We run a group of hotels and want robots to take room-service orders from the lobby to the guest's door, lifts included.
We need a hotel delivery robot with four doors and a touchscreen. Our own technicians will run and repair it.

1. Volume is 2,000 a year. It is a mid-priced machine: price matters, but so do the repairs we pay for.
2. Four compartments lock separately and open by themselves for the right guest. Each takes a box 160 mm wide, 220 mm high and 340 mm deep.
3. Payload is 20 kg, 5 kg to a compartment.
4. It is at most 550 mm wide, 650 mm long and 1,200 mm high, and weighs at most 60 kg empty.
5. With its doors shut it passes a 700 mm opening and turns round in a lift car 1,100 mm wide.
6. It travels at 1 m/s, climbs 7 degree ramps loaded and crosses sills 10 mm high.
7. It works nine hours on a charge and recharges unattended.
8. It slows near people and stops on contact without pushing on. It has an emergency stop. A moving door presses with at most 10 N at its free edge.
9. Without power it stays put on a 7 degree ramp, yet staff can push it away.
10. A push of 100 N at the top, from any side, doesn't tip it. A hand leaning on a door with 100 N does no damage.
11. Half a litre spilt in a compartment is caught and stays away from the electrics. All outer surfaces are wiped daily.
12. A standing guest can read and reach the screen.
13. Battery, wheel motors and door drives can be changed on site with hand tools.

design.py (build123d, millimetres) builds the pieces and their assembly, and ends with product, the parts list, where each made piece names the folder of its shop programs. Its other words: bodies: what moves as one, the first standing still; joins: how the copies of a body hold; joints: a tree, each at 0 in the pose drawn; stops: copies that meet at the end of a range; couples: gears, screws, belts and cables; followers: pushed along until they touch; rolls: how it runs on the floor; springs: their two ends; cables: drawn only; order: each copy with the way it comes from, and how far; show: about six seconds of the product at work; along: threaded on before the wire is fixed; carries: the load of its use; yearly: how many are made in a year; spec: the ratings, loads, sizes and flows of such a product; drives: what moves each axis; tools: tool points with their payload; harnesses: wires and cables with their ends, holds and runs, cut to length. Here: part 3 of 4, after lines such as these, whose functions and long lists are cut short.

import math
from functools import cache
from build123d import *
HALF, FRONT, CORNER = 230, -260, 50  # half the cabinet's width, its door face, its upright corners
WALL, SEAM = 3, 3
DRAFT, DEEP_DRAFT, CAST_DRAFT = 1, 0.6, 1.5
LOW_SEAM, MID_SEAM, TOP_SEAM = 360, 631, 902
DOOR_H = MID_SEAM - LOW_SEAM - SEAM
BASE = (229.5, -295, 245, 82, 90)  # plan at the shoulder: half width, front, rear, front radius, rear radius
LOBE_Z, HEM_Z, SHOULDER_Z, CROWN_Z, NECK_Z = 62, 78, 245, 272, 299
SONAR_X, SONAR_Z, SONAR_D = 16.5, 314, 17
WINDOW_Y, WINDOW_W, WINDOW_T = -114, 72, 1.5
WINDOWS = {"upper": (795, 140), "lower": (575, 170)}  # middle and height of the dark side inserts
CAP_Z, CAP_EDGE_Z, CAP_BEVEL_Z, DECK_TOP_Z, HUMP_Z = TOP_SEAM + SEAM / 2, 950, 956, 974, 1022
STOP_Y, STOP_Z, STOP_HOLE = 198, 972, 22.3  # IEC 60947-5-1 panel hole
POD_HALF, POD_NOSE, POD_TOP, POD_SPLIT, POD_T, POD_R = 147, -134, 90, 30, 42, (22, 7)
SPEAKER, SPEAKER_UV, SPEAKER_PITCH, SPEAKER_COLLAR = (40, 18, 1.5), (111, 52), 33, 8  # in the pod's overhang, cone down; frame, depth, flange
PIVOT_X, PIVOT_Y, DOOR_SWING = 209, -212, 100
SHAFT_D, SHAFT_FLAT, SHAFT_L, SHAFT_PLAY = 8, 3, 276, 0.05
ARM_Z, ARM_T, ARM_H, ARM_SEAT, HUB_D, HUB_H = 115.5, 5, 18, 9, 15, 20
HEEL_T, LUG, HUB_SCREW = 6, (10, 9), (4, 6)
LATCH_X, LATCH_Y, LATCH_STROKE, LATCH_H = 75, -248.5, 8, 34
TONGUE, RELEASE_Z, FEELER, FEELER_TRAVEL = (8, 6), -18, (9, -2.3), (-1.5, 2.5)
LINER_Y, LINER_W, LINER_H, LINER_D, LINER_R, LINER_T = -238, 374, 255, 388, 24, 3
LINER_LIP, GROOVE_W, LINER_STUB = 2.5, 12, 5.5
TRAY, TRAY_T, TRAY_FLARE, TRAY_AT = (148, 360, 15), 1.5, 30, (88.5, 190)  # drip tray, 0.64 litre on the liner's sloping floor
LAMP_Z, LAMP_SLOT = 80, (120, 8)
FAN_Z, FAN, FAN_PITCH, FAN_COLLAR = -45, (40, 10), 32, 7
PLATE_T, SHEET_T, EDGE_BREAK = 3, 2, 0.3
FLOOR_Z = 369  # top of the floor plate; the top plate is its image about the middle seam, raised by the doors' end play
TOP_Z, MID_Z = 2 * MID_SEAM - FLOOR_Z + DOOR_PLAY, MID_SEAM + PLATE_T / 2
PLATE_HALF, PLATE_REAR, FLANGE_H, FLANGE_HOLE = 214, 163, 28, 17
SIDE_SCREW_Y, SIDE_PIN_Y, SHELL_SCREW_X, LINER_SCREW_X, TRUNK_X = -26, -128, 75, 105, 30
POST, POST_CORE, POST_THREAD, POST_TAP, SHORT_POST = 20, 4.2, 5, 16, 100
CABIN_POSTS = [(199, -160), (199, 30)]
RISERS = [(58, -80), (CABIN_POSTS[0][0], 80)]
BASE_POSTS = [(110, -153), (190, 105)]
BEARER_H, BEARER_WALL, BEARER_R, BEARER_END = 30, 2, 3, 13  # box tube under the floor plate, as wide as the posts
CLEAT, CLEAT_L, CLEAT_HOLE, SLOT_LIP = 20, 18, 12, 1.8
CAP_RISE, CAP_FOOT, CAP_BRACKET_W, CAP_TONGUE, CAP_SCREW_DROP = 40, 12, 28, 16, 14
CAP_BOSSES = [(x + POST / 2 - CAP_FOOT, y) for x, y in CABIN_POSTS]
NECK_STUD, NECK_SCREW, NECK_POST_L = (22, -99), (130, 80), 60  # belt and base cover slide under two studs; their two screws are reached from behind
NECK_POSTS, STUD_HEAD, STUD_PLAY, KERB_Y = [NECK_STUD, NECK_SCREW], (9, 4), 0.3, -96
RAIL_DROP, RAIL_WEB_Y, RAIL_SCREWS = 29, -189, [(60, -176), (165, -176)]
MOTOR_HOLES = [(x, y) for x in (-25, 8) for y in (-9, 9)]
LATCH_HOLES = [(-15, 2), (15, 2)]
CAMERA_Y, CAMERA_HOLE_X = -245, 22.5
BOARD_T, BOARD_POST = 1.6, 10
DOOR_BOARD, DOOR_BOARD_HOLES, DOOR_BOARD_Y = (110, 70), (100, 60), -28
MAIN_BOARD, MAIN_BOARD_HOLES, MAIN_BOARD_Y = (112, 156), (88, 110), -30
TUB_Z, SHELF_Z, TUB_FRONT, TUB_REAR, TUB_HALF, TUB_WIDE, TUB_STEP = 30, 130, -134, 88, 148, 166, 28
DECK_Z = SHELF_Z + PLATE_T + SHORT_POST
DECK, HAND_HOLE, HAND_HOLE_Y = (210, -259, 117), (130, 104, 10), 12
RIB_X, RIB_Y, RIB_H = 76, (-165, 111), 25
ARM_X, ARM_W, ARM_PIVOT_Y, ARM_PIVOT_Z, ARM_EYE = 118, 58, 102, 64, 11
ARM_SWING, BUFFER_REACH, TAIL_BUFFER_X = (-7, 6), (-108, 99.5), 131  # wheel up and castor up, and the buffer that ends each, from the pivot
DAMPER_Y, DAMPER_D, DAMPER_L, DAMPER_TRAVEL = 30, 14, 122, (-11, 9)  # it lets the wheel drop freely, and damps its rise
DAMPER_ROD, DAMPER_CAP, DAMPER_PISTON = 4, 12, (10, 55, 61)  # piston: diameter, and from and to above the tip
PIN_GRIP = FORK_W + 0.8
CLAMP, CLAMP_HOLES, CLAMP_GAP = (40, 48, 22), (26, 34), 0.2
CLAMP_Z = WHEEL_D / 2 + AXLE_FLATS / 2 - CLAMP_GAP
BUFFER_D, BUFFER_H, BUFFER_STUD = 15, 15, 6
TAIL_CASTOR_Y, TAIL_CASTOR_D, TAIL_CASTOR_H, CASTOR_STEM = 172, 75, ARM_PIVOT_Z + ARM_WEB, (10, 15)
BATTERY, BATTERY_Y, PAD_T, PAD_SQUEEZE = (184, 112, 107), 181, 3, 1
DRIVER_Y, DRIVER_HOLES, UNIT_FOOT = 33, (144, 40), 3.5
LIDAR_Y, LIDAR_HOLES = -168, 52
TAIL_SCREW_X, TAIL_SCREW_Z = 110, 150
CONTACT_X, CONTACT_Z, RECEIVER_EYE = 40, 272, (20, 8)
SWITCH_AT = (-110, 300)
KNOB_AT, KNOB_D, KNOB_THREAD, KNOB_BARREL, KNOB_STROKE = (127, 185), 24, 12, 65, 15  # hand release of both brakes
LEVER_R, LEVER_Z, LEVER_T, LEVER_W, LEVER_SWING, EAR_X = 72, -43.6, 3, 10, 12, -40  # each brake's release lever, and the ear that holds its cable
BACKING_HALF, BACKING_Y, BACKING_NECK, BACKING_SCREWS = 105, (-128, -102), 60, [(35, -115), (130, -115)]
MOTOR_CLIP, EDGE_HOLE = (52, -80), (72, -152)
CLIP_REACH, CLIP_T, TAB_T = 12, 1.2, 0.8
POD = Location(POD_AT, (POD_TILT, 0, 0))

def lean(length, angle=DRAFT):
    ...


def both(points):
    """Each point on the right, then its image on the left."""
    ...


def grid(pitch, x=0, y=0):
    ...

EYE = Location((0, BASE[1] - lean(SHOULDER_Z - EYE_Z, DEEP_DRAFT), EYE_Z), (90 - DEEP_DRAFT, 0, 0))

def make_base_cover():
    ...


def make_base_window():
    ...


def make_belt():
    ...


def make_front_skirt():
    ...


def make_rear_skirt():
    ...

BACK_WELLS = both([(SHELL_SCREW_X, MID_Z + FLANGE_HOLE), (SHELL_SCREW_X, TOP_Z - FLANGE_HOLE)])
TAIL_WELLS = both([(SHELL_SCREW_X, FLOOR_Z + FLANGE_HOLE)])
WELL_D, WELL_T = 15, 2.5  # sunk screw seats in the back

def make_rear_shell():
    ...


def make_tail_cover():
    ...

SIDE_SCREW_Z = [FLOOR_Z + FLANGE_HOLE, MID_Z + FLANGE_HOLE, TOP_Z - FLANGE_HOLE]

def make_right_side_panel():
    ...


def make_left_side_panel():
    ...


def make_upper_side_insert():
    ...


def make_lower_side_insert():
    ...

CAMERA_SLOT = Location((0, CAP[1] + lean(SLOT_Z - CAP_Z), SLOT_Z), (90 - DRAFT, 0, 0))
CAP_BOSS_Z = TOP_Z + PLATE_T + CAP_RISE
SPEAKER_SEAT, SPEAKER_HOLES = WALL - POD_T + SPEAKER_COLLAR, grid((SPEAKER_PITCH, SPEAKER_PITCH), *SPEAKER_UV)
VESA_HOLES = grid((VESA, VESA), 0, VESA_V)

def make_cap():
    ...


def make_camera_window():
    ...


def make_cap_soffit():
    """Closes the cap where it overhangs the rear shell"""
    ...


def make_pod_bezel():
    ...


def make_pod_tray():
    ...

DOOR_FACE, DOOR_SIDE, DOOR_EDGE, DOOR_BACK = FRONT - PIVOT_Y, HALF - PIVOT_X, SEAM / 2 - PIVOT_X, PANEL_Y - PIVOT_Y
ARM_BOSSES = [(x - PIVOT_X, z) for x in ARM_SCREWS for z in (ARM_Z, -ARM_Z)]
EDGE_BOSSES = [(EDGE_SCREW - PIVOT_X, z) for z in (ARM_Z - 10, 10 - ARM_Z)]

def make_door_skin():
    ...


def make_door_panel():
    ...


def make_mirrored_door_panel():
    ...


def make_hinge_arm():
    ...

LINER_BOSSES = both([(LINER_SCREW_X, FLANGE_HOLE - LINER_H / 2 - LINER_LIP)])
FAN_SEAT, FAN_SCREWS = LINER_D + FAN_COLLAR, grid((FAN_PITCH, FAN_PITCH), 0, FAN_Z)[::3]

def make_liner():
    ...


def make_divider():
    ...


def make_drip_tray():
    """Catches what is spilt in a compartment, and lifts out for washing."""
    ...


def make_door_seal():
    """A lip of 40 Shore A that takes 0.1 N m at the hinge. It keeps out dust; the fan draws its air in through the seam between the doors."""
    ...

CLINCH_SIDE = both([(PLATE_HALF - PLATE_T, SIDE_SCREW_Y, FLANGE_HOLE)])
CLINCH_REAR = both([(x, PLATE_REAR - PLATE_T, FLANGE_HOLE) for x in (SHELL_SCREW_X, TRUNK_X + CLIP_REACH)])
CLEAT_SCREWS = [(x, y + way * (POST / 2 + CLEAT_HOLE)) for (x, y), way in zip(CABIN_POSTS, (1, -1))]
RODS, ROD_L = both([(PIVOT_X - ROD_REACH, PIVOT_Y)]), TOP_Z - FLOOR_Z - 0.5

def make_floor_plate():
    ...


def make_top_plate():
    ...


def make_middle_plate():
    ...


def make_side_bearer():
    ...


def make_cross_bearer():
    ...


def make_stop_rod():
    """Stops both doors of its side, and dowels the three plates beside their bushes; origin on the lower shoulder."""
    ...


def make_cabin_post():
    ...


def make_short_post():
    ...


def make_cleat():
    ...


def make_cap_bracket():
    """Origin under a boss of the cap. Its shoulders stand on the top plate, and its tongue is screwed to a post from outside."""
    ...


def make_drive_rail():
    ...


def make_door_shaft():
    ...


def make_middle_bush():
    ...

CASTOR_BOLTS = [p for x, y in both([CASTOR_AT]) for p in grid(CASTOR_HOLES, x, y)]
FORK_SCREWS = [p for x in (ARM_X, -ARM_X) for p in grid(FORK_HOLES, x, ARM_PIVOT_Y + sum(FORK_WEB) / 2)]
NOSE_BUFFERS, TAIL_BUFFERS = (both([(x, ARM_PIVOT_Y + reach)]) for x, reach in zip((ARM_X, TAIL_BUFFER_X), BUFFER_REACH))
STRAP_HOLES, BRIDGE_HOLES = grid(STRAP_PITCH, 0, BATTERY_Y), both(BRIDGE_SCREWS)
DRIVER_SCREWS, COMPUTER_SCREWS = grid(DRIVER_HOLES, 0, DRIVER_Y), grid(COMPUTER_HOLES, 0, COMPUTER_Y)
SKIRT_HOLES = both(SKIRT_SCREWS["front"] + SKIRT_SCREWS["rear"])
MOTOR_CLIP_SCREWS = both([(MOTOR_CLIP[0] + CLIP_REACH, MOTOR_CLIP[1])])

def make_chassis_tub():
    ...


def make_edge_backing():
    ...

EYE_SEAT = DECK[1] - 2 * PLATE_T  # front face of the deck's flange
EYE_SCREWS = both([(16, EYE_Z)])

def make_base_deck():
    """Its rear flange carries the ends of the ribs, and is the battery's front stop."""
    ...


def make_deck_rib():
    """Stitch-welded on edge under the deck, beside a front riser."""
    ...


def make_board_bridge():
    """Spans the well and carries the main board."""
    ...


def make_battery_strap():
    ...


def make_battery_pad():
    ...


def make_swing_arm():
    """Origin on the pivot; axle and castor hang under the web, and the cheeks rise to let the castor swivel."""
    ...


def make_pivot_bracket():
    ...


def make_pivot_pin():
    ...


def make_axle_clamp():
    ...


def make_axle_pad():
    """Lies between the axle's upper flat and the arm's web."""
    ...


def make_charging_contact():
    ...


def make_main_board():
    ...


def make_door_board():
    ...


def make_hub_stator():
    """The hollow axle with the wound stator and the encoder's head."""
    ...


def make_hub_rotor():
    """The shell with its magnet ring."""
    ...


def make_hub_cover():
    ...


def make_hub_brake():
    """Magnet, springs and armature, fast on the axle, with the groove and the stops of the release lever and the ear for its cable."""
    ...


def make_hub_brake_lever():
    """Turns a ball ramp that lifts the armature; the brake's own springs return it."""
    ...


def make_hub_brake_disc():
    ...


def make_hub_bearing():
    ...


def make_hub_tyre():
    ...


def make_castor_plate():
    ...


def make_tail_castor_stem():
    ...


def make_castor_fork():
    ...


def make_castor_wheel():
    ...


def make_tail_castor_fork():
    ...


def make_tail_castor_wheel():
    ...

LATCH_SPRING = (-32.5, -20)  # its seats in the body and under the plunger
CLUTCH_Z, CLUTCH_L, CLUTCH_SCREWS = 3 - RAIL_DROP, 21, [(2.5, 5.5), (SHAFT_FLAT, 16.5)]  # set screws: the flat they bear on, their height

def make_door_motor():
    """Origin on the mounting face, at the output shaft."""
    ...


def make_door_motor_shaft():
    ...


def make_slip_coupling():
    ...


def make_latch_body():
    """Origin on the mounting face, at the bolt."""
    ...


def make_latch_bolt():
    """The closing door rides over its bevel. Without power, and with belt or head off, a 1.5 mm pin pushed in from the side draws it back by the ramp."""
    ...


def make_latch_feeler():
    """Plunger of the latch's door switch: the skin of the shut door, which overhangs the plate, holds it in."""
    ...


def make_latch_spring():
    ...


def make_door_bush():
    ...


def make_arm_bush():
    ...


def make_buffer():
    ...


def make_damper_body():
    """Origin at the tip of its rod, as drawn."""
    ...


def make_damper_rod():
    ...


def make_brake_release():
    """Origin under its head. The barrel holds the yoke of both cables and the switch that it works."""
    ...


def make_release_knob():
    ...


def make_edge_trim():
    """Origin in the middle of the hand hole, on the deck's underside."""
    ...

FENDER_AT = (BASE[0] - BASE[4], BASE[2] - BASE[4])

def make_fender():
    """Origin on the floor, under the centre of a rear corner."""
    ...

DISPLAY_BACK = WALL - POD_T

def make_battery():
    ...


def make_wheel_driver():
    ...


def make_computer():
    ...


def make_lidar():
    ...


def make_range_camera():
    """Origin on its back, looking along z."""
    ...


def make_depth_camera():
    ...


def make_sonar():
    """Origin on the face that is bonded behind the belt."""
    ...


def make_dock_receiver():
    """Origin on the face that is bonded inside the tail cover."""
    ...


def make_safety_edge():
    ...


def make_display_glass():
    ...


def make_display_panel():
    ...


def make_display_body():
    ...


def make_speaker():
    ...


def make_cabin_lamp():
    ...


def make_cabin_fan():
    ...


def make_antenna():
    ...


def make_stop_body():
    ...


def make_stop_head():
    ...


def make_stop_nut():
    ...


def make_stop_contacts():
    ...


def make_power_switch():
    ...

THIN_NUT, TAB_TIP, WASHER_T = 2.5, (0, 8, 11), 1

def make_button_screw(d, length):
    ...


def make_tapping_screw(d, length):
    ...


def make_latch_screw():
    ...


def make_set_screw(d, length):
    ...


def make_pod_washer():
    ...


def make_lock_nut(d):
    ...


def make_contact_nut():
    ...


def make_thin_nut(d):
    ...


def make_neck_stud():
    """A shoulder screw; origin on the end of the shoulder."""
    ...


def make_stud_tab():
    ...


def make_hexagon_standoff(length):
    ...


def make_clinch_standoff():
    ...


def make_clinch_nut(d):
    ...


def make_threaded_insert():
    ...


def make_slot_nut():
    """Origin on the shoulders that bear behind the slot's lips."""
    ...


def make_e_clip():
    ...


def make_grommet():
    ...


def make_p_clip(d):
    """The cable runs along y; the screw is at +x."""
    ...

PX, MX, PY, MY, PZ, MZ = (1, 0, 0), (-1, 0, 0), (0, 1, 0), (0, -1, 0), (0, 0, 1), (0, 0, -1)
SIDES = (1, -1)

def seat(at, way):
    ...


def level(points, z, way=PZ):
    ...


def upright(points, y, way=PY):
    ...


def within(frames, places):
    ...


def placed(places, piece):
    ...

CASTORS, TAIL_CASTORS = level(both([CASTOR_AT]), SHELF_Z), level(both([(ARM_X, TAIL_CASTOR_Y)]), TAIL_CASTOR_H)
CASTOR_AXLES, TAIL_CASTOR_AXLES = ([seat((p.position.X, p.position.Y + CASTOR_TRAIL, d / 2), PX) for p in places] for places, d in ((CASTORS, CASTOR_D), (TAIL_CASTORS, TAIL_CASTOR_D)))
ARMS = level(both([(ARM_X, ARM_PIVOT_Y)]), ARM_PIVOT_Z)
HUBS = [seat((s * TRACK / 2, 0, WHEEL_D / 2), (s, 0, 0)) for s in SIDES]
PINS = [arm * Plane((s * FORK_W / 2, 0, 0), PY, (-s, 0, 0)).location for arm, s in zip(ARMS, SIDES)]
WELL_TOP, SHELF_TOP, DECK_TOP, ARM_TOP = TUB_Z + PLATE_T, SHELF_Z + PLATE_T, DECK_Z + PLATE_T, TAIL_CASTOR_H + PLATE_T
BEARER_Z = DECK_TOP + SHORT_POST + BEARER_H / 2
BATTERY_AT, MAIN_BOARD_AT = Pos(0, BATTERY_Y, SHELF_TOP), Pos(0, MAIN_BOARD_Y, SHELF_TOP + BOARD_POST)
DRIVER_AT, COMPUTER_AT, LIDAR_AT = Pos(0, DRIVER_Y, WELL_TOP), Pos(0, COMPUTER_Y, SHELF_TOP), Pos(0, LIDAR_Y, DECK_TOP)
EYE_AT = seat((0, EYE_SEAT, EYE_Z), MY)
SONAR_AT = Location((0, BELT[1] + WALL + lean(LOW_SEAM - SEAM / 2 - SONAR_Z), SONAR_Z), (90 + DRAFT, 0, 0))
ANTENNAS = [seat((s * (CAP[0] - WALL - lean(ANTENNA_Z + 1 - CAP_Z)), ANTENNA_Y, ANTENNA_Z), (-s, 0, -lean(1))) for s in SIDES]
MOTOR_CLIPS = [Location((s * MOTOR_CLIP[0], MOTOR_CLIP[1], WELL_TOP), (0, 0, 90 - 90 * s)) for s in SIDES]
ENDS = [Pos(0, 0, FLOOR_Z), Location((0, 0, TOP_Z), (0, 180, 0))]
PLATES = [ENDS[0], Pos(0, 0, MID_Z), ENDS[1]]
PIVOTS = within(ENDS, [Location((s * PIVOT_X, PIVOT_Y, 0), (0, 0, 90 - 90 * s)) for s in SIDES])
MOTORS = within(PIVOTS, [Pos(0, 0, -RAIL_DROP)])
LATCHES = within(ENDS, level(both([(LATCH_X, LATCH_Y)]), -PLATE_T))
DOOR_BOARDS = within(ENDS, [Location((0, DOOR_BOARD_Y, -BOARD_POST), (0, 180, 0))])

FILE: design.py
DOOR_LIST = [("lower right", 1, -1), ("lower left", -1, -1), ("upper left", -1, 1), ("upper right", 1, 1)]  # name, side, tier
DOORS = [Location((s * PIVOT_X, PIVOT_Y, MID_SEAM + tier * (DOOR_H + SEAM) / 2), (0, 90 - 90 * s, 0)) for _, s, tier in DOOR_LIST]
LINERS = [Pos(0, LINER_Y, z + LINER_H / 2 + LINER_LIP) for z in (FLOOR_Z, MID_Z)]
LAMPS, FANS = within(LINERS, [seat((0, LINER_D, LAMP_Z), PY)]), within(LINERS, [seat((0, FAN_SEAT, FAN_Z), PY)])
TRUNK_CLIPS, NETWORK_CLIPS = ([Plane((s * TRUNK_X, PLATE_REAR, z), (s, 0, 0), PY).location for z in SIDE_SCREW_Z] for s in SIDES)
CAMERA_AT, STOP_AT, SPEAKER_AT = Pos(0, CAMERA_Y, TOP_Z + RAIL_DROP), Pos(0, STOP_Y, STOP_Z), POD * seat((*SPEAKER_UV, SPEAKER_SEAT), MZ)
CONTACTS = upright(both([(CONTACT_X, CONTACT_Z)]), BASE[2], MY)
TABS = within(CONTACTS, [Pos(0, 0, WALL + THIN_NUT)])
RELEASE, SWITCH = upright([KNOB_AT], BASE[2] - WALL) + upright([SWITCH_AT], BASE[2])
DAMPERS = level(both([(ARM_X, DAMPER_Y)]), ARM_TOP)
FENDERS = [Location((x, y, 0), (0, 0, turn)) for (x, y), turn in zip(both([FENDER_AT]), (0, 90))]
TAIL_SONAR_AT, RECEIVER_AT = upright([(0, SONAR_Z), (0, CONTACT_Z)], BASE[2] - WALL)
CAP_BRACKETS = [Location((s * x, y, CAP_BOSS_Z), (0, 0, 90 - 90 * s)) for x, y in CAP_BOSSES for s in SIDES]
TONGUE_SEATS = [seat((s * (x + POST / 2), y, TOP_Z - CAP_SCREW_DROP), (s, 0, 0)) for x, y in CABIN_POSTS for s in SIDES]
TRAYS = within(LINERS, [Location((x, y, LINER_T - LINER_H / 2 + lean(y, DEEP_DRAFT)), (DEEP_DRAFT, 0, 0)) for x, y in both([TRAY_AT])])
CLEATS = [Plane((s * x, y + way * POST / 2, MID_Z - PLATE_T), (-way, 0, 0), MZ).location for (x, y), way in zip(CABIN_POSTS, (1, -1)) for s in SIDES]
CLIP_SIZES = {"Motor lead clip": 7, "Trunk clip": 7, "Network clip": 4}

if __name__ == "__main__":
    assembly = Compound(children=[
        Location() * make_chassis_tub(),  # Chassis tub-1
        *placed(level(STRAP_HOLES + BRIDGE_HOLES + COMPUTER_SCREWS, SHELF_Z, MZ) + level(DRIVER_SCREWS + MOTOR_CLIP_SCREWS, TUB_Z, MZ), make_clinch_nut(4)),  # Tub nut
        *placed(level(SKIRT_HOLES, SHELF_TOP), make_clinch_nut(4)),  # Tub nut
        *placed(upright(both([(TAIL_SCREW_X, TAIL_SCREW_Z)]), BASE[2] - WALL - PLATE_T, MY), make_clinch_nut(4)),  # Tub nut
        *placed(level(TAIL_BUFFERS, SHELF_TOP), make_clinch_nut(5)),  # Buffer nut
        *placed(CASTORS, make_castor_plate()),  # Castor plate
        *placed(CASTORS, make_castor_fork()),  # Castor fork
        *placed(CASTOR_AXLES, make_castor_wheel()),  # Castor wheel
        *placed(TAIL_CASTORS, make_tail_castor_stem()),  # Tail castor stem
        *placed(TAIL_CASTORS, make_tail_castor_fork()),  # Tail castor fork
        *placed(TAIL_CASTOR_AXLES, make_tail_castor_wheel()),  # Tail castor wheel
        *placed(within(TAIL_CASTORS, [Pos(0, 0, PLATE_T)]), make_lock_nut(CASTOR_STEM[0])),  # Stem nut
        *placed(level(CASTOR_BOLTS, SHELF_Z - 2.5, MZ), make_button_screw(8, 16)),  # Castor bolt
        *placed(level(CASTOR_BOLTS, SHELF_TOP), make_lock_nut(8)),  # Castor nut
        *placed(ARMS, make_pivot_bracket()),  # Pivot bracket
        *placed(level(FORK_SCREWS, SHELF_Z - PLATE_T, MZ), make_clinch_nut(6)),  # Bracket nut
        *placed(level(FORK_SCREWS, SHELF_TOP), make_button_screw(6, 12)),  # Bracket screw
        *placed(ARMS, make_swing_arm()),  # Swing arm
        *placed(within(ARMS, [seat((s * ARM_W / 2, 0, 0), (s, 0, 0)) for s in SIDES]), make_arm_bush()),  # Arm bush
        *placed(PINS, make_pivot_pin()),  # Pivot pin
        *placed(within(PINS, [Pos(0, 0, PIN_GRIP)]), make_e_clip()),  # Pin clip
        *placed(level(both([(ARM_X, 0)]), CLAMP_Z + CLAMP_GAP), make_axle_pad()),  # Axle pad
        *placed(level(both([(ARM_X, 0)]), CLAMP_Z, MZ), make_axle_clamp()),  # Axle clamp
        *placed(level(grid(CLAMP_HOLES, ARM_X) + grid(CLAMP_HOLES, -ARM_X), ARM_TOP), make_button_screw(6, 30)),  # Clamp screw
        *placed(HUBS, make_hub_stator()),  # Hub stator
        *placed(HUBS, make_hub_rotor()),  # Hub rotor
        *placed(HUBS, make_hub_cover()),  # Hub cover
        *placed(HUBS, make_hub_brake()),  # Hub brake
        *placed(HUBS, make_hub_brake_lever()),  # Hub brake lever
        *placed(HUBS, make_hub_brake_disc()),  # Hub brake disc
        *placed(within(HUBS, [Pos(0, 0, s * 16.5) for s in SIDES]), make_hub_bearing()),  # Hub bearing
        *placed(HUBS, make_hub_tyre()),  # Hub tyre
        *placed(level(NOSE_BUFFERS, DECK_Z - SHORT_POST, MZ) + level(TAIL_BUFFERS, SHELF_Z, MZ), make_buffer()),  # Buffer
        *placed(DAMPERS, make_damper_body()),  # Damper body
        *placed(DAMPERS, make_damper_rod()),  # Damper rod
        *placed(level(both([(ARM_X, DAMPER_Y)]), DECK_Z, MZ) + level(both([(ARM_X, DAMPER_Y)]), DECK_TOP), make_thin_nut(DAMPER_D)),  # Damper nut
        *placed(level(both(BASE_POSTS), SHELF_TOP) + level(both(RISERS), DECK_TOP) + level(NOSE_BUFFERS, DECK_Z, MZ), make_short_post()),  # Short post
        *placed(level(both(CABIN_POSTS), FLOOR_Z), make_cabin_post()),  # Cabin post
        *placed(level(both([(RISERS[1][0], 0)]), BEARER_Z), make_side_bearer()),  # Side bearer
        Location((0, RISERS[0][1], BEARER_Z), (0, 0, 90)) * make_cross_bearer(),  # Cross bearer-1
        *placed(level(both(BASE_POSTS), SHELF_Z, MZ) + level(both(BASE_POSTS), DECK_TOP), make_button_screw(5, 16)),  # Post screw
        *placed(level(both(RISERS), DECK_Z, MZ) + level(both(RISERS), DECK_TOP + SHORT_POST + BEARER_WALL), make_button_screw(5, 16)),  # Post screw
        *placed(level(both(CABIN_POSTS), FLOOR_Z - PLATE_T - BEARER_WALL, MZ) + level(both(CABIN_POSTS), TOP_Z + PLATE_T), make_button_screw(5, 16)),  # Post screw
        *placed(level(NOSE_BUFFERS, DECK_TOP), make_button_screw(5, 16)),  # Post screw
        BATTERY_AT * make_battery(),  # Battery-1
        *placed(within([BATTERY_AT], level(both([(50, 0)]), BATTERY[2])), make_battery_pad()),  # Battery pad
        *placed(within([BATTERY_AT], [seat((0, s * BATTERY[1] / 2, BATTERY[2] / 2 - s * 23), (0, s, 0)) for s in SIDES]), make_battery_pad()),  # Battery pad
        BATTERY_AT * make_battery_strap(),  # Battery strap-1
        *placed(level(STRAP_HOLES, SHELF_TOP + SHEET_T), make_button_screw(4, 8)),  # Strap screw
        Pos(0, 0, SHELF_TOP) * make_board_bridge(),  # Board bridge-1
        *placed(level(BRIDGE_HOLES, SHELF_TOP + PLATE_T), make_button_screw(4, 10)),  # Bridge screw
        MAIN_BOARD_AT * make_main_board(),  # Main board-1
        *placed(DOOR_BOARDS, make_door_board()),  # Door board
        *placed(within([MAIN_BOARD_AT], level(grid(MAIN_BOARD_HOLES), -BOARD_POST)), make_clinch_standoff()),  # Board standoff
        *placed(within(DOOR_BOARDS, level(grid(DOOR_BOARD_HOLES), -BOARD_POST)), make_clinch_standoff()),  # Board standoff
        *placed(within([MAIN_BOARD_AT], level(grid(MAIN_BOARD_HOLES), BOARD_T)), make_button_screw(3, 6)),  # Board screw
        *placed(within(DOOR_BOARDS, level(grid(DOOR_BOARD_HOLES), BOARD_T)), make_button_screw(3, 6)),  # Board screw
        DRIVER_AT * make_wheel_driver(),  # Wheel driver-1
        COMPUTER_AT * make_computer(),  # Computer-1
        *placed(level(DRIVER_SCREWS, WELL_TOP + UNIT_FOOT) + level(COMPUTER_SCREWS, SHELF_TOP + UNIT_FOOT), make_button_screw(4, 10)),  # Unit screw
        *placed(MOTOR_CLIPS, make_p_clip(CLIP_SIZES["Motor lead clip"])),  # Motor lead clip
        *placed(TRUNK_CLIPS, make_p_clip(CLIP_SIZES["Trunk clip"])),  # Trunk clip
        *placed(NETWORK_CLIPS, make_p_clip(CLIP_SIZES["Network clip"])),  # Network clip
        *placed(within(MOTOR_CLIPS + TRUNK_CLIPS + NETWORK_CLIPS, [Pos(CLIP_REACH, 0, 2 * CLIP_T)]), make_button_screw(4, 8)),  # Clip screw
        Location() * make_front_skirt(),  # Front skirt-1
        Location() * make_rear_skirt(),  # Rear skirt-1
        *placed(level(SKIRT_HOLES, SHELF_Z - WALL, MZ), make_button_screw(4, 10)),  # Skirt screw
        Location() * make_safety_edge(),  # Safety edge-1

        Location() * make_edge_backing(),  # Edge backing-1
        *placed(level(both(BACKING_SCREWS), WELL_TOP), make_clinch_nut(4)),  # Backing nut
        *placed(level(both(BACKING_SCREWS), TUB_Z - PLATE_T, MZ), make_button_screw(4, 10)),  # Backing screw
        *placed(FENDERS, make_fender()),  # Fender
        Pos(0, 0, DECK_Z) * make_base_deck(),  # Base deck-1
        Pos(0, HAND_HOLE_Y, DECK_Z) * make_edge_trim(),  # Edge trim-1
        *placed([seat((s * RIB_X, 0, DECK_Z), PX) for s in SIDES], make_deck_rib()),  # Deck rib
        *placed(level(both(NECK_POSTS), DECK_Z, MZ), make_clinch_nut(4)),  # Deck nut
        LIDAR_AT * make_lidar(),  # Lidar-1
        EYE_AT * make_range_camera(),  # Range camera-1
        CAMERA_AT * make_depth_camera(),  # Depth camera-1
        *placed(within([LIDAR_AT], level(grid((LIDAR_HOLES, LIDAR_HOLES)), -PLATE_T, MZ)) + upright(EYE_SCREWS, EYE_SEAT + PLATE_T), make_button_screw(3, 8)),  # Sensor screw
        *placed(within([CAMERA_AT], level(both([(CAMERA_HOLE_X, 0)]), -SHEET_T, MZ)), make_button_screw(3, 6)),  # Module screw
        *placed(level(both(NECK_POSTS), DECK_TOP), make_hexagon_standoff(NECK_POST_L)),  # Neck standoff
        *placed(level(both([NECK_STUD]), NECK_Z - WALL), make_neck_stud()),  # Neck stud
        *placed(level(both([NECK_SCREW]), NECK_Z + WALL), make_button_screw(4, 12)),  # Neck screw
        Location() * make_base_cover(),  # Base cover-1
        EYE * make_base_window(),  # Base window-1
        Location() * make_belt(),  # Belt-1
        *placed([SONAR_AT, TAIL_SONAR_AT], make_sonar()),  # Sonar
        RECEIVER_AT * make_dock_receiver(),  # Dock receiver-1
        PLATES[0] * make_floor_plate(),  # Floor plate-1
        PLATES[1] * make_middle_plate(),  # Middle plate-1
        PLATES[2] * make_top_plate(),  # Top plate-1
        *placed(within(PLATES, [seat(p, way) for p, way in zip(CLINCH_SIDE + CLINCH_REAR, [MX, PX] + [MY] * 4)]), make_clinch_nut(4)),  # Clinch nut
        *placed(within(ENDS, [seat((s * PLATE_HALF, SIDE_PIN_Y, FLANGE_HOLE), (s, 0, 0)) for s in SIDES]) + level([EDGE_HOLE], SHELF_TOP), make_grommet()),  # Grommet
        *placed(CLEATS, make_cleat()),  # Cleat
        *placed(within(CLEATS, [Pos(0, CLEAT_HOLE, PLATE_T)]), make_clinch_nut(4)),  # Cleat nut
        *placed(within(CLEATS, [seat((0, -SLOT_LIP, CLEAT_HOLE), PY)]) + within(TONGUE_SEATS, [Pos(0, 0, -SLOT_LIP)]), make_slot_nut()),  # Slot nut
        *placed(within(CLEATS, [seat((0, PLATE_T, CLEAT_HOLE), PY)]), make_button_screw(4, 8)),  # Cleat screw
        *placed(level(both(CLEAT_SCREWS), MID_Z), make_button_screw(4, 10)),  # Plate screw
        *placed(ENDS, make_drive_rail()),  # Drive rail
        *placed(within(ENDS, level(both(RAIL_SCREWS), -PLATE_T - SHEET_T, MZ)), make_clinch_nut(4)),  # Rail nut
        *placed(within(ENDS, level(both(RAIL_SCREWS), 0)), make_button_screw(4, 8)),  # Rail screw
        *placed(MOTORS, make_door_motor()),  # Door motor
        *placed(MOTORS, make_door_motor_shaft()),  # Door motor shaft
        *placed(within(MOTORS, level(MOTOR_HOLES, SHEET_T)), make_button_screw(3, 6)),  # Motor screw
        *placed(within(PIVOTS, [Pos(0, 0, CLUTCH_Z)]), make_slip_coupling()),  # Slip coupling
        *placed(within(PIVOTS, [seat((flat + 5, 0, CLUTCH_Z + z), PX) for flat, z in CLUTCH_SCREWS]), make_set_screw(3, 5)),  # Set screw
        *placed(within(PIVOTS, [Pos(0, 0, CLUTCH_Z + 11.5)]), make_door_shaft()),  # Door shaft
        *placed(PIVOTS, make_door_bush()),  # Door bush
        *placed(level(both([(PIVOT_X, PIVOT_Y)]), MID_Z), make_middle_bush()),  # Middle bush
        *placed(level(RODS, FLOOR_Z), make_stop_rod()),  # Stop rod
        *placed(LATCHES, make_latch_body()),  # Latch body
        *placed(LATCHES, make_latch_bolt()),  # Latch bolt
        *placed(LATCHES, make_latch_feeler()),  # Latch feeler
        *placed(within(LATCHES, [Pos(0, 0, LATCH_SPRING[0])]), make_latch_spring()),  # Latch spring
        *placed(within(LATCHES, level(LATCH_HOLES, PLATE_T)), make_latch_screw()),  # Latch screw
        *placed(LINERS, make_liner()),  # Liner
        *placed(LINERS, make_divider()),  # Divider
        *placed(TRAYS, make_drip_tray()),  # Drip tray
        *placed(within(LINERS, [Plane((0, 0, 0), (s, 0, 0), MY).location for s in SIDES]), make_door_seal()),  # Door seal
        *placed(within(LINERS, upright(LINER_BOSSES, PLATE_REAR - LINER_Y)), make_tapping_screw(3.5, 13)),  # Liner screw
        *placed(LAMPS, make_cabin_lamp()),  # Cabin lamp
        *placed(FANS, make_cabin_fan()),  # Cabin fan
        *placed(within(LINERS, upright(FAN_SCREWS, FAN_SEAT + FAN[1])), make_tapping_screw(2.9, 16)),  # Fan screw
        *placed(DOORS, make_door_skin()),  # Door skin
        *placed(DOORS[::2], make_door_panel()),  # Door panel
        *placed(DOORS[1::2], make_mirrored_door_panel()),  # Mirrored door panel
        *placed(within(DOORS, [Pos(0, 0, s * ARM_Z) for s in SIDES]), make_hinge_arm()),  # Hinge arm
        *placed(within(DOORS, [seat(((SHAFT_PLAY - SHAFT_D) / 2 - HUB_SCREW[1], 0, s * ARM_Z), MX) for s in SIDES]), make_set_screw(*HUB_SCREW)),  # Arm set screw
        *placed(within(DOORS, upright(ARM_BOSSES + EDGE_BOSSES, DOOR_BACK)), make_tapping_screw(3.5, 16)),  # Door screw
        Location() * make_right_side_panel(),  # Right side panel-1
        Location() * make_left_side_panel(),  # Left side panel-1
        *placed([seat((s * HALF, WINDOW_Y, WINDOWS["upper"][0]), (s, 0, 0)) for s in SIDES], make_upper_side_insert()),  # Upper side insert
        *placed([seat((s * HALF, WINDOW_Y, WINDOWS["lower"][0]), (s, 0, 0)) for s in SIDES], make_lower_side_insert()),  # Lower side insert
        *placed([seat((s * (PLATE_HALF + WALL), SIDE_SCREW_Y, z), (s, 0, 0)) for s in SIDES for z in SIDE_SCREW_Z], make_button_screw(4, 10)),  # Shell screw
        *placed(upright(BACK_WELLS + TAIL_WELLS, PLATE_REAR + WELL_T) + upright(both([(TAIL_SCREW_X, TAIL_SCREW_Z)]), BASE[2]), make_button_screw(4, 8)),  # Back screw
        Location() * make_rear_shell(),  # Rear shell-1
        Location() * make_tail_cover(),  # Tail cover-1
        *placed(CONTACTS, make_charging_contact()),  # Charging contact
        *placed(within(CONTACTS, [Pos(0, 0, WALL)]), make_contact_nut()),  # Contact nut
        *placed(TABS, make_stud_tab()),  # Stud tab
        *placed(within(TABS, [Pos(0, 0, TAB_T)]), make_lock_nut(5)),  # Tab nut
        SWITCH * make_power_switch(),  # Power switch-1
        RELEASE * make_brake_release(),  # Brake release-1
        RELEASE * make_release_knob(),  # Release knob-1
        RELEASE * seat((0, 0, -PLATE_T), MZ) * make_thin_nut(KNOB_THREAD),  # Release nut-1
        Location() * make_cap(),  # Cap-1
        Pos(0, 0, CAP_Z) * make_cap_soffit(),  # Cap soffit-1
        CAMERA_SLOT * make_camera_window(),  # Camera window-1
        *placed(level(both(CAP_BOSSES), CAP_BOSS_Z, MZ), make_threaded_insert()),  # Cap insert
        *placed(CAP_BRACKETS, make_cap_bracket()),  # Cap bracket
        *placed(level(both(CAP_BOSSES), CAP_BOSS_Z - PLATE_T, MZ), make_button_screw(4, 10)),  # Cap screw
        *placed(within(TONGUE_SEATS, [Pos(0, 0, PLATE_T)]), make_button_screw(4, 8)),  # Head screw
        POD * make_pod_tray(),  # Pod tray-1
        POD * make_pod_bezel(),  # Pod bezel-1
        POD * make_display_glass(),  # Display glass-1
        POD * make_display_panel(),  # Display panel-1
        POD * make_display_body(),  # Display body-1
        *placed(within([POD], level(VESA_HOLES, -POD_T - WALL, MZ)), make_pod_washer()),  # Pod washer
        *placed(within([POD], level(VESA_HOLES, -POD_T - WALL - WASHER_T, MZ)), make_button_screw(4, 14)),  # Pod screw
        SPEAKER_AT * make_speaker(),  # Speaker-1
        *placed(within([POD], level(SPEAKER_HOLES, SPEAKER_SEAT + SPEAKER[2])), make_tapping_screw(2.9, 9.5)),  # Speaker screw
        *placed(ANTENNAS, make_antenna()),  # Antenna
        STOP_AT * make_stop_body(),  # Stop body-1
        STOP_AT * make_stop_head(),  # Stop head-1
        STOP_AT * Pos(0, 0, -WALL) * make_stop_nut(),  # Stop nut-1
        STOP_AT * make_stop_contacts(),  # Stop contacts-1
    ])


# ---- Pieces
def some(name, *numbers):
    return [f"{name}-{n}" for n in numbers]


def span(name, first, count):
    return some(name, *range(first, first + count))


def point(place, at=(0, 0, 0)):
    return [round(v, 2) for v in (place * Pos(*at)).position]


def heading(place, way):
    return [round(v, 4) for v in (place * Pos(*way)).position - place.position]


def bought(name, material, finish, grams, *threads):
    return {"bought": name, "material": material, "finish": finish, "grams": grams, **({"threads": list(threads)} if threads else {})}


def thread(d, start, end, male=False):
    return {"male": male, "d": d, "pitch": {3: 0.5, 4: 0.7, 5: 0.8, 6: 1, 10: 1.5, 12: 1, 14: 1.5, 22: 1.5}[d], "from": list(start), "to": list(end)}


def tapped(d, points, z0, z1):
    return [thread(d, (x, y, z0), (x, y, z1)) for x, y in points]


WHITE, ORANGE, GREY, BLACK = "#f2f1ec paint", "#e8681c paint", "#c4c6c8 plastic", "black plastic"
MADE = [
    ("PC-ABS", WHITE, ["Base cover", "Belt", "Tail cover", "Right side panel", "Left side panel", "Door skin", "Cap", "Pod bezel", "Pod tray"]),
    ("PC-ABS", ORANGE, ["Rear shell"]),
    ("ABS", GREY, ["Liner", "Divider", "Drip tray", "Door panel", "Mirrored door panel"]),
    ("ABS", BLACK, ["Front skirt", "Rear skirt"]),
    ("aluminium A380", "aluminium", ["Hinge arm"]),
    ("acrylic", "#1c1618 plastic", ["Upper side insert", "Lower side insert", "Camera window"]),
    ("acrylic", "#6e1018 plastic", ["Base window"]),
    ("acrylic", "white plastic", ["Cap soffit"]),
    ("foam", "black rubber", ["Battery pad"]),
    ("rubber EPDM", "black rubber", ["Door seal"]),
    ("mild steel S235", "dark grey paint", ["Chassis tub", "Base deck", "Deck rib", "Side bearer", "Cross bearer"]),
    ("mild steel S235", "zinc steel", ["Drive rail", "Battery strap", "Swing arm", "Pivot bracket", "Cleat"]),
    ("steel C45", "zinc steel", ["Stop rod"]),
    ("aluminium 5052-H32", "aluminium", ["Floor plate", "Middle plate", "Top plate", "Board bridge", "Cap bracket"]),
    ("aluminium 5052-H32", "dark grey paint", ["Edge backing"]),
    ("aluminium 6063-T6", "aluminium", ["Cabin post", "Short post"]),
    ("aluminium 6061-T6", "aluminium", ["Axle clamp", "Axle pad"]),
    ("stainless steel 303", "stainless steel", ["Door shaft", "Pivot pin"]),
    ("acetal (POM)", "white plastic", ["Middle bush"]),
    ("brass C360", "nickel", ["Charging contact"]),
    ("FR4", "green plastic", ["Main board", "Door board"]),
]
# Machine screws that have no lock nut come with a locking patch on the thread
SCREWS = {
    "ISO7380 M3x6": ["Board screw", "Motor screw", "Module screw"], "ISO7380 M3x8": ["Sensor screw"], "ISO10642 M3x8": ["Latch screw"],
    "ISO7380 M4x8": ["Clip screw", "Strap screw", "Head screw", "Rail screw", "Cleat screw", "Back screw"],
    "ISO7380 M4x10": ["Unit screw", "Bridge screw", "Skirt screw", "Backing screw", "Plate screw", "Shell screw", "Cap screw"], "ISO7380 M4x12": ["Neck screw"], "ISO7380 M4x14": ["Pod screw"],
    "ISO7380 M5x16": ["Post screw"], "ISO7380 M6x12": ["Bracket screw"], "ISO7380 M6x30": ["Clamp screw"], "ISO7380 M8x16": ["Castor bolt"],
    "TAPPING 3.5x16": ["Door screw"], "TAPPING 3.5x13": ["Liner screw"], "TAPPING 2.9x9.5": ["Speaker screw"], "TAPPING 2.9x16": ["Fan screw"], "ISO4026 M3x5": ["Set screw"],
    "ISO4026 M4x6": ["Arm set screw"], "ISO7040 M10": ["Stem nut"], "ISO7040 M8": ["Castor nut"], "ISO7040 M5": ["Tab nut"], "ISO4035 M5": ["Contact nut"],
    "CLINCH M4": ["Clinch nut", "Tub nut", "Backing nut", "Deck nut", "Rail nut", "Cleat nut"], "CLINCH M5": ["Buffer nut"], "CLINCH M6": ["Bracket nut"], "STANDOFF M3x10": ["Board standoff"],
    "INSERT M4x8": ["Cap insert"], "DIN6799 10": ["Pin clip"], "ISO4035 M14x1.5": ["Damper nut"], "ISO4035 M12x1": ["Release nut"],
}
HUB = "brushless servo hub motor 165 mm, 24 V 160 W, 8 N m, 15 N m peak, with encoder and spring-applied brake of 6 N m with hand release lever"
DAMPER = "hydraulic shock absorber M14 x 1.5, stroke 20, 4 N s/mm, with cap and return spring"
HAND_RELEASE = "twist-lock pull knob M12 x 1, stroke 15, with two Bowden cables and position switch"
CASTOR = "robot swivel castor 100 x 25, polyurethane tread, plate 77 x 67, 130 high, 80 kg"
TAIL_CASTOR = "robot swivel castor 75 x 25, polyurethane tread, stem M10 x 15, 100.5 high, 75 kg"
DOOR_MOTOR = "worm gear motor 24 V 10 rpm, 1 N m, 46 x 32, shaft 6 mm, Hall encoder"
LATCH = "solenoid slam latch 24 V 6 W, stroke 8 mm, spring return, with door switch and manual release, drip-proof, coil potted and switch sealed"
DISPLAY = "touch display 10.6 inch with computer, Wi-Fi, 4G and amplifier, 12 V 12 W, VESA 75"
STOP = "emergency stop button 22 mm, low 30 mm head, twist release, 2 NC"
PIECES = {
    **{name: {"folder": name.lower().replace(" ", "_"), "material": material, "finish": finish} for material, finish, names in MADE for name in names},
    **{name: {"bought": size} for size, names in SCREWS.items() for name in names},
    **{name: {**bought(f"nylon P-clip {d} mm, 10 wide, M4, black", "pa6", BLACK, 0.7), "flexible": True} for name, d in CLIP_SIZES.items()},
    "Hub stator": bought(HUB, "steel", "copper", 1700),
    "Hub rotor": bought(HUB, "steel", "aluminium", 950),
    "Hub cover": bought(HUB, "aluminium", "aluminium", 140),
    "Hub brake": bought(HUB, "steel", "blackened steel", 570),
    "Hub brake lever": bought(HUB, "steel", "zinc steel", 45),
    "Hub brake disc": bought(HUB, "steel", "steel", 60),
    "Hub bearing": bought(HUB, "steel", "steel", 30),
    "Hub tyre": bought(HUB, "rubber", "black rubber", 410),
    "Castor plate": bought(CASTOR, "zinc steel", "zinc steel", 160),
    "Castor fork": bought(CASTOR, "zinc steel", "zinc steel", 215),
    "Castor wheel": bought(CASTOR, "rubber", "grey", 140),
    "Tail castor stem": bought(TAIL_CASTOR, "zinc steel", "zinc steel", 90, thread(CASTOR_STEM[0], (0, 0, 0), (0, 0, CASTOR_STEM[1]), True)),
    "Tail castor fork": bought(TAIL_CASTOR, "zinc steel", "zinc steel", 194),
    "Tail castor wheel": bought(TAIL_CASTOR, "rubber", "grey", 87),
    "Door motor": bought(DOOR_MOTOR, "zinc alloy", "zinc alloy", 150, *tapped(3, MOTOR_HOLES, 0, -5)),
    "Door motor shaft": bought(DOOR_MOTOR, "steel", "steel", 20),
    "Slip coupling": bought("slip coupling 17 x 21, bores 6 and 8, set to 1.2 N m", "steel", "steel", 26, *[thread(3, (8.5, 0, z), (flat + 1, 0, z)) for flat, z in CLUTCH_SCREWS]),
    "Latch body": bought(LATCH, "zinc steel", "zinc steel", 85, *tapped(3, LATCH_HOLES, 0, -7)),
    "Latch bolt": bought(LATCH, "steel", "steel", 9),
    "Latch feeler": bought(LATCH, "steel", "steel", 0.4),  # its spring of 0.5 N is the switch's own
    "Latch spring": bought(LATCH, "spring steel", "steel", 0.1),
    "Door bush": bought("flanged plain bush 8 x 10 x 5.5, flange 15, plastic", "filled pa6 with solid lubricant", "dark grey plastic", 0.37),
    "Arm bush": bought("flanged plain bush 12 x 14 x 9, flange 20, plastic", "filled pa6 with solid lubricant", "dark grey plastic", 0.77),
    "Buffer": bought("rubber stop buffer 15 x 15, stud M5 x 6", "rubber", "black rubber", 6, thread(POST_THREAD, (0, 0, 0), (0, 0, -BUFFER_STUD), True)),
    "Damper body": bought(DAMPER, "steel", "blackened steel", 85, thread(DAMPER_D, *[(0, 0, DAMPER_CAP - DAMPER_TRAVEL[0] + z) for z in (0, DAMPER_L)], True)),
    "Damper rod": bought(DAMPER, "steel", "steel", 10),  # its cap is acetal, and its spring of 8 N lies inside the body
    "Neck stud": bought("socket shoulder screw, shoulder 5 x 6, thread M4 x 7", "alloy steel 12.9", "blackened steel", 3.4, thread(4, (0, 0, 0), (0, 0, -7), True)),
    "Edge trim": {**bought("clip-on edge trim for 3 mm sheet, 6 x 7.5, 450 long", "rubber EPDM", "black rubber", 18), "flexible": True},
    "Fender": bought("rubber fender strip, hollow D-profile 30 x 15, self-adhesive, 180 long", "rubber EPDM", "black rubber", 45),
    "Pod washer": bought("large washer ISO7093 M4, 12 x 1, zinc steel", "mild steel", "zinc steel", 0.77),
    "Grommet": {**bought("push-in rubber grommet with cone, hole 12, bore 8, 3 mm panel", "rubber", "black rubber", 1), "flexible": True},
    "Slot nut": bought("sliding T-slot nut with spring ball for profile 20, slot 6, M4, steel", "zinc steel", "zinc steel", 2.5, thread(4, (0, 0, 1.2), (0, 0, -3.4))),
    "Stud tab": bought("flat tab 6.3 x 0.8, angled, for an M5 stud, tinned", "brass", "tin", 1.1),
    "Neck standoff": bought(f"brass pillar M4 x {NECK_POST_L}, stud 8 and tapped 8 deep, 7 across flats", "brass", "brass", 22,
                            thread(4, (0, 0, 0), (0, 0, -8), True), thread(4, (0, 0, NECK_POST_L), (0, 0, NECK_POST_L - 8))),
    "Battery": bought("lithium-ion battery pack 24 V 20 Ah with protection board, thermistor and 30 A blade fuse, XT60", "ABS", "#24508c plastic", 4200),
    "Wheel driver": bought("two-channel hub servo driver 24 V, 15 A, 30 A peak, CAN, with torque-off and quick-stop inputs", "aluminium", "black paint", 450),
    "Computer": bought("fanless navigation computer with inertial sensor, 12 V 15 W", "aluminium", "dark grey paint", 560),
    "Lidar": bought("2D lidar 25 m, 5 V 2 W", "PC", BLACK, 190, *tapped(3, grid((LIDAR_HOLES, LIDAR_HOLES)), 0, 7)),
    "Range camera": bought("time-of-flight camera, USB-C, 5 V 2 W", "aluminium", "black paint", 45, *tapped(3, [(x, 0) for x, _ in EYE_SCREWS], 0, 7)),
    "Depth camera": bought("stereo depth camera module, USB, 5 V 2 W", "aluminium", "black paint", 40, *tapped(3, both([(CAMERA_HOLE_X, 0)]), 0, 5)),
    "Sonar": bought("ultrasonic range sensor, two closed transducers, drip-proof, self-adhesive, 3.3 V", "ABS", BLACK, 18),
    "Dock receiver": bought("infrared docking receiver, three eyes, self-adhesive, 3.3 V", "ABS", BLACK, 6),
    "Safety edge": bought("safety contact edge, hollow profile, 4 mm to switch and 16 of overtravel, preformed, self-adhesive, 8k2 end resistor", "rubber EPDM", "black rubber", 330),
    # Glass and panel are the border and the lit field of one cover glass
    "Display glass": bought(DISPLAY, "glass", "#101114 plastic", 53),
    "Display panel": bought(DISPLAY, "glass", "#b9dcf5 plastic", 118),
    "Display body": bought(DISPLAY, "aluminium", "dark grey paint", 620, *tapped(4, VESA_HOLES, DISPLAY_BACK, DISPLAY_BACK + 9)),
    "Speaker": bought("voice loudspeaker, square frame 40, 18 deep, 4 ohm, 3 W", "zinc steel", "dark grey paint", 44),
    "Cabin lamp": bought("LED light bar 132 mm, self-adhesive, 24 V 1 W", "PC", "white plastic", 16),
    "Cabin fan": bought("exhaust fan 40 square, 10 deep, 24 V 1 W", "PBT-GF30", BLACK, 14),
    "Antenna": bought("self-adhesive wide-band antenna for Wi-Fi or 4G, with U.FL lead", "FR4", BLACK, 2),
    "Stop body": bought(STOP, "pa6", "yellow plastic", 14, thread(22, (0, 0, -0.5), (0, 0, -13), True)),
    "Stop head": bought(STOP, "pa6", "red plastic", 9),
    "Stop nut": bought(STOP, "pa6", "grey plastic", 4, thread(22, (0, 0, 0), (0, 0, -6))),
    "Stop contacts": bought(STOP, "pa6", "grey plastic", 28),
    "Power switch": bought("round rocker switch, hole 20, panel 3, on-off, 10 A", "pa6", BLACK, 6),
    "Brake release": bought(HAND_RELEASE, "zinc steel", "zinc steel", 58, thread(KNOB_THREAD, (0, 0, 0), (0, 0, -KNOB_BARREL), True)),
    "Release knob": bought(HAND_RELEASE, "pa6", "yellow plastic", 12),
}

# ---- Bodies, joints and drives
BODIES, JOINTS, STOPS, DRIVES, SPRINGS, FOLLOWERS, WHEELS = {"frame": ["Chassis tub-1"]}, [], [], [], [], [], []
for n, (side, s) in enumerate(zip(("right", "left"), SIDES), 1):
    arm, wheel, swing = f"{side} arm", f"{side} wheel", f"{side} suspension"
    BODIES[arm] = [f"{piece}-{n}" for piece in ("Swing arm", "Axle pad", "Axle clamp", "Hub stator", "Hub brake", "Tail castor stem", "Stem nut")]
    BODIES[arm] += span("Arm bush", 2 * n - 1, 2) + span("Clamp screw", 4 * n - 3, 4)
    BODIES[wheel] = [f"Hub {part}-{n}" for part in ("rotor", "cover", "brake disc", "tyre")] + span("Hub bearing", 2 * n - 1, 2)
    JOINTS += [{"name": swing, "type": "hinge", "on": "frame", "moves": arm, "at": point(ARMS[n - 1]), "axis": PX, "range": list(ARM_SWING)},
               {"name": wheel, "type": "hinge", "on": arm, "moves": wheel, "at": point(HUBS[n - 1]), "axis": PX}]
    STOPS += [{"joint": swing, "at": at, "between": [f"Swing arm-{n}", f"Buffer-{k}"]} for at, k in zip(ARM_SWING, (n, n + 2))]
    DRIVES.append({"joint": wheel, "by": [f"Hub stator-{n}", f"Hub rotor-{n}"], "rated": 8, "peak": 15, "speed": 1200, "brake": True})
    WHEELS.append([wheel, f"Hub tyre-{n}"])
    damper, lever = f"{side} damper", f"{side} brake lever"
    BODIES |= {damper: [f"Damper rod-{n}"], lever: [f"Hub brake lever-{n}"]}
    JOINTS += [{"name": damper, "type": "slide", "on": "frame", "moves": damper, "at": point(DAMPERS[n - 1]), "axis": MZ, "range": list(DAMPER_TRAVEL)},
               {"name": lever, "type": "hinge", "on": arm, "moves": lever, "at": point(HUBS[n - 1], (0, 0, LEVER_Z)), "axis": [s, 0, 0], "range": [0, LEVER_SWING]}]
    FOLLOWERS.append({"joint": damper, "between": [f"Damper rod-{n}", f"Swing arm-{n}"], "toward": 1})
    STOPS += [{"joint": damper, "at": at, "between": [f"Damper rod-{n}", f"Damper body-{n}"]} for at in DAMPER_TRAVEL]
    STOPS += [{"joint": lever, "at": at, "between": [f"Hub brake lever-{n}", f"Hub brake-{n}"]} for at in (0, LEVER_SWING)]
for n, (on, place, axle) in enumerate(zip(("frame", "frame", "right arm", "left arm"), CASTORS + TAIL_CASTORS, CASTOR_AXLES + TAIL_CASTOR_AXLES), 1):
    fork, wheel, (piece, k) = f"castor swivel {n}", f"castor wheel {n}", ("Castor", n) if on == "frame" else ("Tail castor", n - 2)
    BODIES |= {fork: [f"{piece} fork-{k}"], wheel: [f"{piece} wheel-{k}"]}
    JOINTS += [{"name": fork, "type": "hinge", "on": on, "moves": fork, "at": point(place), "axis": PZ},
               {"name": wheel, "type": "hinge", "on": fork, "moves": wheel, "at": point(axle), "axis": PX}]
    WHEELS.append([wheel, f"{piece} wheel-{k}"])
PANELS = [f"{piece}-{n}" for n in (1, 2) for piece in ("Door panel", "Mirrored door panel")]
for n, (name, s, tier) in enumerate(DOOR_LIST, 1):
    door, latch, feeler = f"{name} door", f"{name} latch", f"{name} feeler"
    BODIES[door] = [PANELS[n - 1]] + [f"{piece}-{n}" for piece in ("Door skin", "Door shaft", "Slip coupling", "Door motor shaft")]
    BODIES[door] += span("Hinge arm", 2 * n - 1, 2) + span("Arm set screw", 2 * n - 1, 2) + span("Set screw", 2 * n - 1, 2) + span("Door screw", 6 * n - 5, 6)
    BODIES |= {latch: [f"Latch bolt-{n}"], feeler: [f"Latch feeler-{n}"]}
    JOINTS += [{"name": latch, "type": "slide", "on": "frame", "moves": latch, "at": point(LATCHES[n - 1]), "axis": [0, 0, tier], "range": [0, LATCH_STROKE]},
               {"name": door, "type": "hinge", "on": "frame", "moves": door, "at": point(DOORS[n - 1]), "axis": [0, 0, s], "range": [0, DOOR_SWING], "after": {latch: LATCH_STROKE}},
               {"name": feeler, "type": "slide", "on": "frame", "moves": feeler, "at": point(LATCHES[n - 1], (FEELER[0], 0, FEELER[1])), "axis": MY, "range": list(FEELER_TRAVEL)}]
    FOLLOWERS.append({"joint": feeler, "between": [f"Latch feeler-{n}", f"Door skin-{n}"], "toward": 1})
    STOPS.append({"joint": door, "at": DOOR_SWING, "between": [f"Hinge arm-{2 * n}", f"Stop rod-{SIDES.index(s) + 1}"]})
    STOPS += [{"joint": feeler, "at": at, "between": [f"Latch feeler-{n}", f"Latch body-{n}"]} for at in FEELER_TRAVEL]
    STOPS += [{"joint": latch, "at": at, "between": [f"Latch bolt-{n}", f"Latch body-{n}"]} for at in (0, LATCH_STROKE)]
    SPRINGS.append({"copy": f"Latch spring-{n}", **{end: [body, point(LATCHES[n - 1], (0, 0, z))] for end, body, z in zip(("from", "to"), ("frame", latch), LATCH_SPRING)}})
    DRIVES += [{"joint": door, "by": [f"Door motor-{n}", f"Door motor shaft-{n}"], "rated": 1, "peak": 1.2, "speed": 48},
               {"joint": latch, "by": [f"Latch body-{n}", f"Latch bolt-{n}"], "rated": 3, "peak": 5, "speed": 80}]


def tier_open(tier, what, value):
    return {f"{tier} {side} {what}": value for side in ("right", "left")}


for n, tier in enumerate(("lower", "upper"), 1):
    divider = f"{tier} divider"
    BODIES[divider] = [f"Divider-{n}"]
    JOINTS.append({"name": divider, "type": "slide", "on": "frame", "moves": divider, "at": point(LINERS[n - 1]), "axis": MY, "range": [0, LINER_D], "comes_out": True,
                   "after": tier_open(tier, "latch", LATCH_STROKE) | tier_open(tier, "door", DOOR_SWING)})
BODIES["stop button"] = ["Stop head-1"]  # it latches inside its body, and a twist frees it
JOINTS.append({"name": "stop button", "type": "slide", "on": "frame", "moves": "stop button", "at": point(STOP_AT), "axis": MZ, "range": [0, 5], "holds_by": ["Stop head-1", "Stop body-1"]})
STOPS += [{"joint": "stop button", "at": at, "between": ["Stop head-1", "Stop body-1"]} for at in (0, 5)]
BODIES["brake release"] = ["Release knob-1"]  # pulled with about 50 N; a quarter turn locks it in its body
JOINTS.append({"name": "brake release", "type": "slide", "on": "frame", "moves": "brake release", "at": point(RELEASE), "axis": PY, "range": [0, KNOB_STROKE],
               "holds_by": ["Release knob-1", "Brake release-1"]})
STOPS += [{"joint": "brake release", "at": at, "between": ["Release knob-1", "Brake release-1"]} for at in (0, KNOB_STROKE)]
COUPLES = [{"follows": f"{side} brake lever", "drive": "brake release", "ratio": LEVER_SWING / KNOB_STROKE, "cable": True} for side in ("right", "left")]


def bowden(side, hub, s, *way):
    """From a brake's lever through its ear to the brake release; way: places and directions between them."""
    return {"d": 5, "finish": "black plastic", "through": [
        [f"{side} brake lever", point(hub, (-LEVER_W / 2, LEVER_R, LEVER_Z)), heading(hub, MX)], [f"{side} arm", point(hub, (EAR_X - 3, LEVER_R, LEVER_Z)), heading(hub, MX)],
        *[["frame", *place] for place in way], ["frame", point(RELEASE, (2.7 * s, 0, -KNOB_BARREL)), PY], ["brake release", point(RELEASE, (2.7 * s, 0, -36)), PY]]}


CABLES = [bowden("right", HUBS[0], 1, ((151, -78, 188), PZ), ((151, -43, 222), PY), ((148, 80, 195), (-0.15, 1, -0.25))),
          bowden("left", HUBS[1], -1, ((-100, 104, 170), PX), ((65, 104, 185), PX))]


def joined(kind, copies, *hosts):
    """The copies, shared out evenly among their hosts."""
    return [[copy, hosts[i * len(hosts) // len(copies)], kind] for i, copy in enumerate(copies)]


END_PLATES, SIDE_PANELS = ("Floor plate-1", "Top plate-1"), ("Right side panel-1", "Left side panel-1")

JOINS = [
    # MIG fillets; the cross bearer is welded on its two upright sides only
    *joined("weld", span("Side bearer", 1, 2), "Cross bearer-1"),
    *joined("weld", span("Deck rib", 1, 2), "Base deck-1"),
    *joined("rests", span("Drip tray", 1, 4), "Liner-1", "Liner-2"),
    *joined("press", span("Stop rod", 1, 2), "Floor plate-1"),
    *joined("press", span("Arm bush", 1, 4), "Swing arm-1", "Swing arm-2"),
    *joined("press", span("Door bush", 1, 4), *END_PLATES),
    *joined("press", span("Middle bush", 1, 2), "Middle plate-1"),
    *joined("press", span("Clinch nut", 1, 18), "Floor plate-1", "Middle plate-1", "Top plate-1"),
    *joined("press", span("Tub nut", 1, 28) + span("Buffer nut", 1, 2) + span("Backing nut", 1, 4), "Chassis tub-1"),
    *joined("press", span("Bracket nut", 1, 8), *span("Pivot bracket", 1, 2)),
    *joined("press", span("Deck nut", 1, 4), "Base deck-1"),
    *joined("press", span("Rail nut", 1, 8), *span("Drive rail", 1, 2)),
    *joined("press", span("Cleat nut", 1, 4), *span("Cleat", 1, 4)),
    *joined("press", span("Board standoff", 1, 12), "Board bridge-1", *END_PLATES),
    *joined("press", span("Cap insert", 1, 4), "Cap-1"),  # knurled, and melted in
    *joined("snap", span("Grommet", 1, 4), *END_PLATES),
    *joined("snap", ["Grommet-5"], "Chassis tub-1"),
    *joined("snap", ["Power switch-1"], "Tail cover-1"),
    *joined("clamp", ["Edge trim-1"], "Base deck-1"),
    *joined("glue", ["Cap soffit-1"], "Cap-1"),
    # The rest are held by adhesive tape
    *joined("glue", ["Sonar-1"], "Belt-1"),
    *joined("glue", ["Sonar-2", "Dock receiver-1"], "Tail cover-1"),
    *joined("glue", span("Upper side insert", 1, 2), *SIDE_PANELS),
    *joined("glue", span("Lower side insert", 1, 2), *SIDE_PANELS),
    *joined("glue", ["Camera window-1", "Antenna-1", "Antenna-2"], "Cap-1"),
    *joined("glue", span("Cabin lamp", 1, 2), "Liner-1", "Liner-2"),
    *joined("glue", ["Base window-1"], "Base cover-1"),
    *joined("glue", span("Door seal", 1, 4), "Liner-1", "Liner-2"),
    *joined("glue", span("Battery pad", 1, 4), "Battery-1"),
    *joined("glue", ["Safety edge-1"], "Front skirt-1"),
    *joined("glue", span("Fender", 1, 2), "Rear skirt-1"),
    *joined("glue", ["Display glass-1"], "Pod bezel-1"),
]


# ---- Order of assembly
# Service, with the doors shut and no power: behind the tail cover lie the battery with its fuse, the two neck screws and the plug of the belt's sonar.
# The belt then draws off forward for the lower door drives and latches; the base cover follows, over the safety edge, for wheels, computer, lidar, main board and wheel driver.
# Rear shell, side panels and head come off for the trunk and the upper drives and latches; the head parts from the trunk at two plugs.
# A liner slides out between its open doors once its two screws and the plug behind it are undone, with the latch bolts pressed back.
def put(copies, way=None, travel=30):
    return {"put": [copies] if isinstance(copies, str) else copies, **({"from": list(way), "travel": travel} if way else {})}


def aside(name, steps, way, travel):
    return [{"group": name, "steps": steps}, put(f"@{name}", way, travel)]


def castor(name, n):
    return put([f"{name} {part}-{n}" for part in ("plate" if name == "Castor" else "stem", "fork", "wheel")], MZ, 130)


def wheel_module(n, s):
    """The arm goes in from behind with its castor; the hub's axle slides into the slack clamp."""
    return [
        *aside(f"bracket {n}", [put(f"Pivot bracket-{n}"), put(span("Bracket nut", 4 * n - 3, 4), MZ, 90)], MZ, 110), put(span("Bracket screw", 4 * n - 3, 4), PZ),
        put(f"Buffer-{n + 2}", MZ),
        {"group": f"rocker {n}", "steps": [
            put(f"Swing arm-{n}"), put(f"Arm bush-{2 * n - 1}", PX), put(f"Arm bush-{2 * n}", MX), castor("Tail castor", n), put(f"Stem nut-{n}", PZ),
            put(f"Axle pad-{n}", MZ, 70), put(f"Axle clamp-{n}", MZ, 70), put(span("Clamp screw", 4 * n - 3, 4), PZ, 40)]},
        put(f"@rocker {n}", PY, 280), put(f"Pivot pin-{n}", (s, 0, 0), 90), put(f"Pin clip-{n}", MY),
        put([f"Hub {part}-{n}" for part in ("stator", "rotor", "cover", "brake", "brake lever", "brake disc", "tyre")] + span("Hub bearing", 2 * n - 1, 2), (s, 0, 0), 100),
    ]


def end_module(n):
    """A floor or top plate with its door drives."""
    inner, outer, right, left = (heading(ENDS[n], way) for way in (PZ, MZ, PX, MX))
    pair = (2 * n + 1, 2 * n + 2)
    camera = [put("Depth camera-1", outer), put(span("Module screw", 1, 2), inner)] if n else []
    return [
        put(END_PLATES[n]), put(f"Clinch nut-{12 * n + 1}", left), put(f"Clinch nut-{12 * n + 2}", right), put(span("Clinch nut", 12 * n + 3, 4), MY),
        put(span("Board standoff", 4 * n + 5, 4), inner), put(some("Door bush", *pair), inner), put(f"Grommet-{pair[0]}", right), put(f"Grommet-{pair[1]}", left),
        *[put([f"Latch {part}-{k}" for part in ("body", "bolt", "spring", "feeler")], outer) for k in pair], put(span("Latch screw", 4 * n + 1, 4), inner),
        *aside(f"door drives {n + 1}", [
            put(f"Drive rail-{n + 1}"), put(span("Rail nut", 4 * n + 1, 4), outer),
            *[put([f"Door motor-{k}", f"Door motor shaft-{k}"], outer) for k in pair], put(span("Motor screw", 8 * n + 1, 8), inner),
            put(some("Slip coupling", *pair), inner), put(f"Set screw-{4 * n + 1}", right), put(f"Set screw-{4 * n + 3}", left), *camera,
        ], outer, 60),
        put(span("Rail screw", 4 * n + 1, 4), inner), put(f"Door board-{n + 1}", outer), put(span("Board screw", 4 * n + 5, 4), outer),
    ]
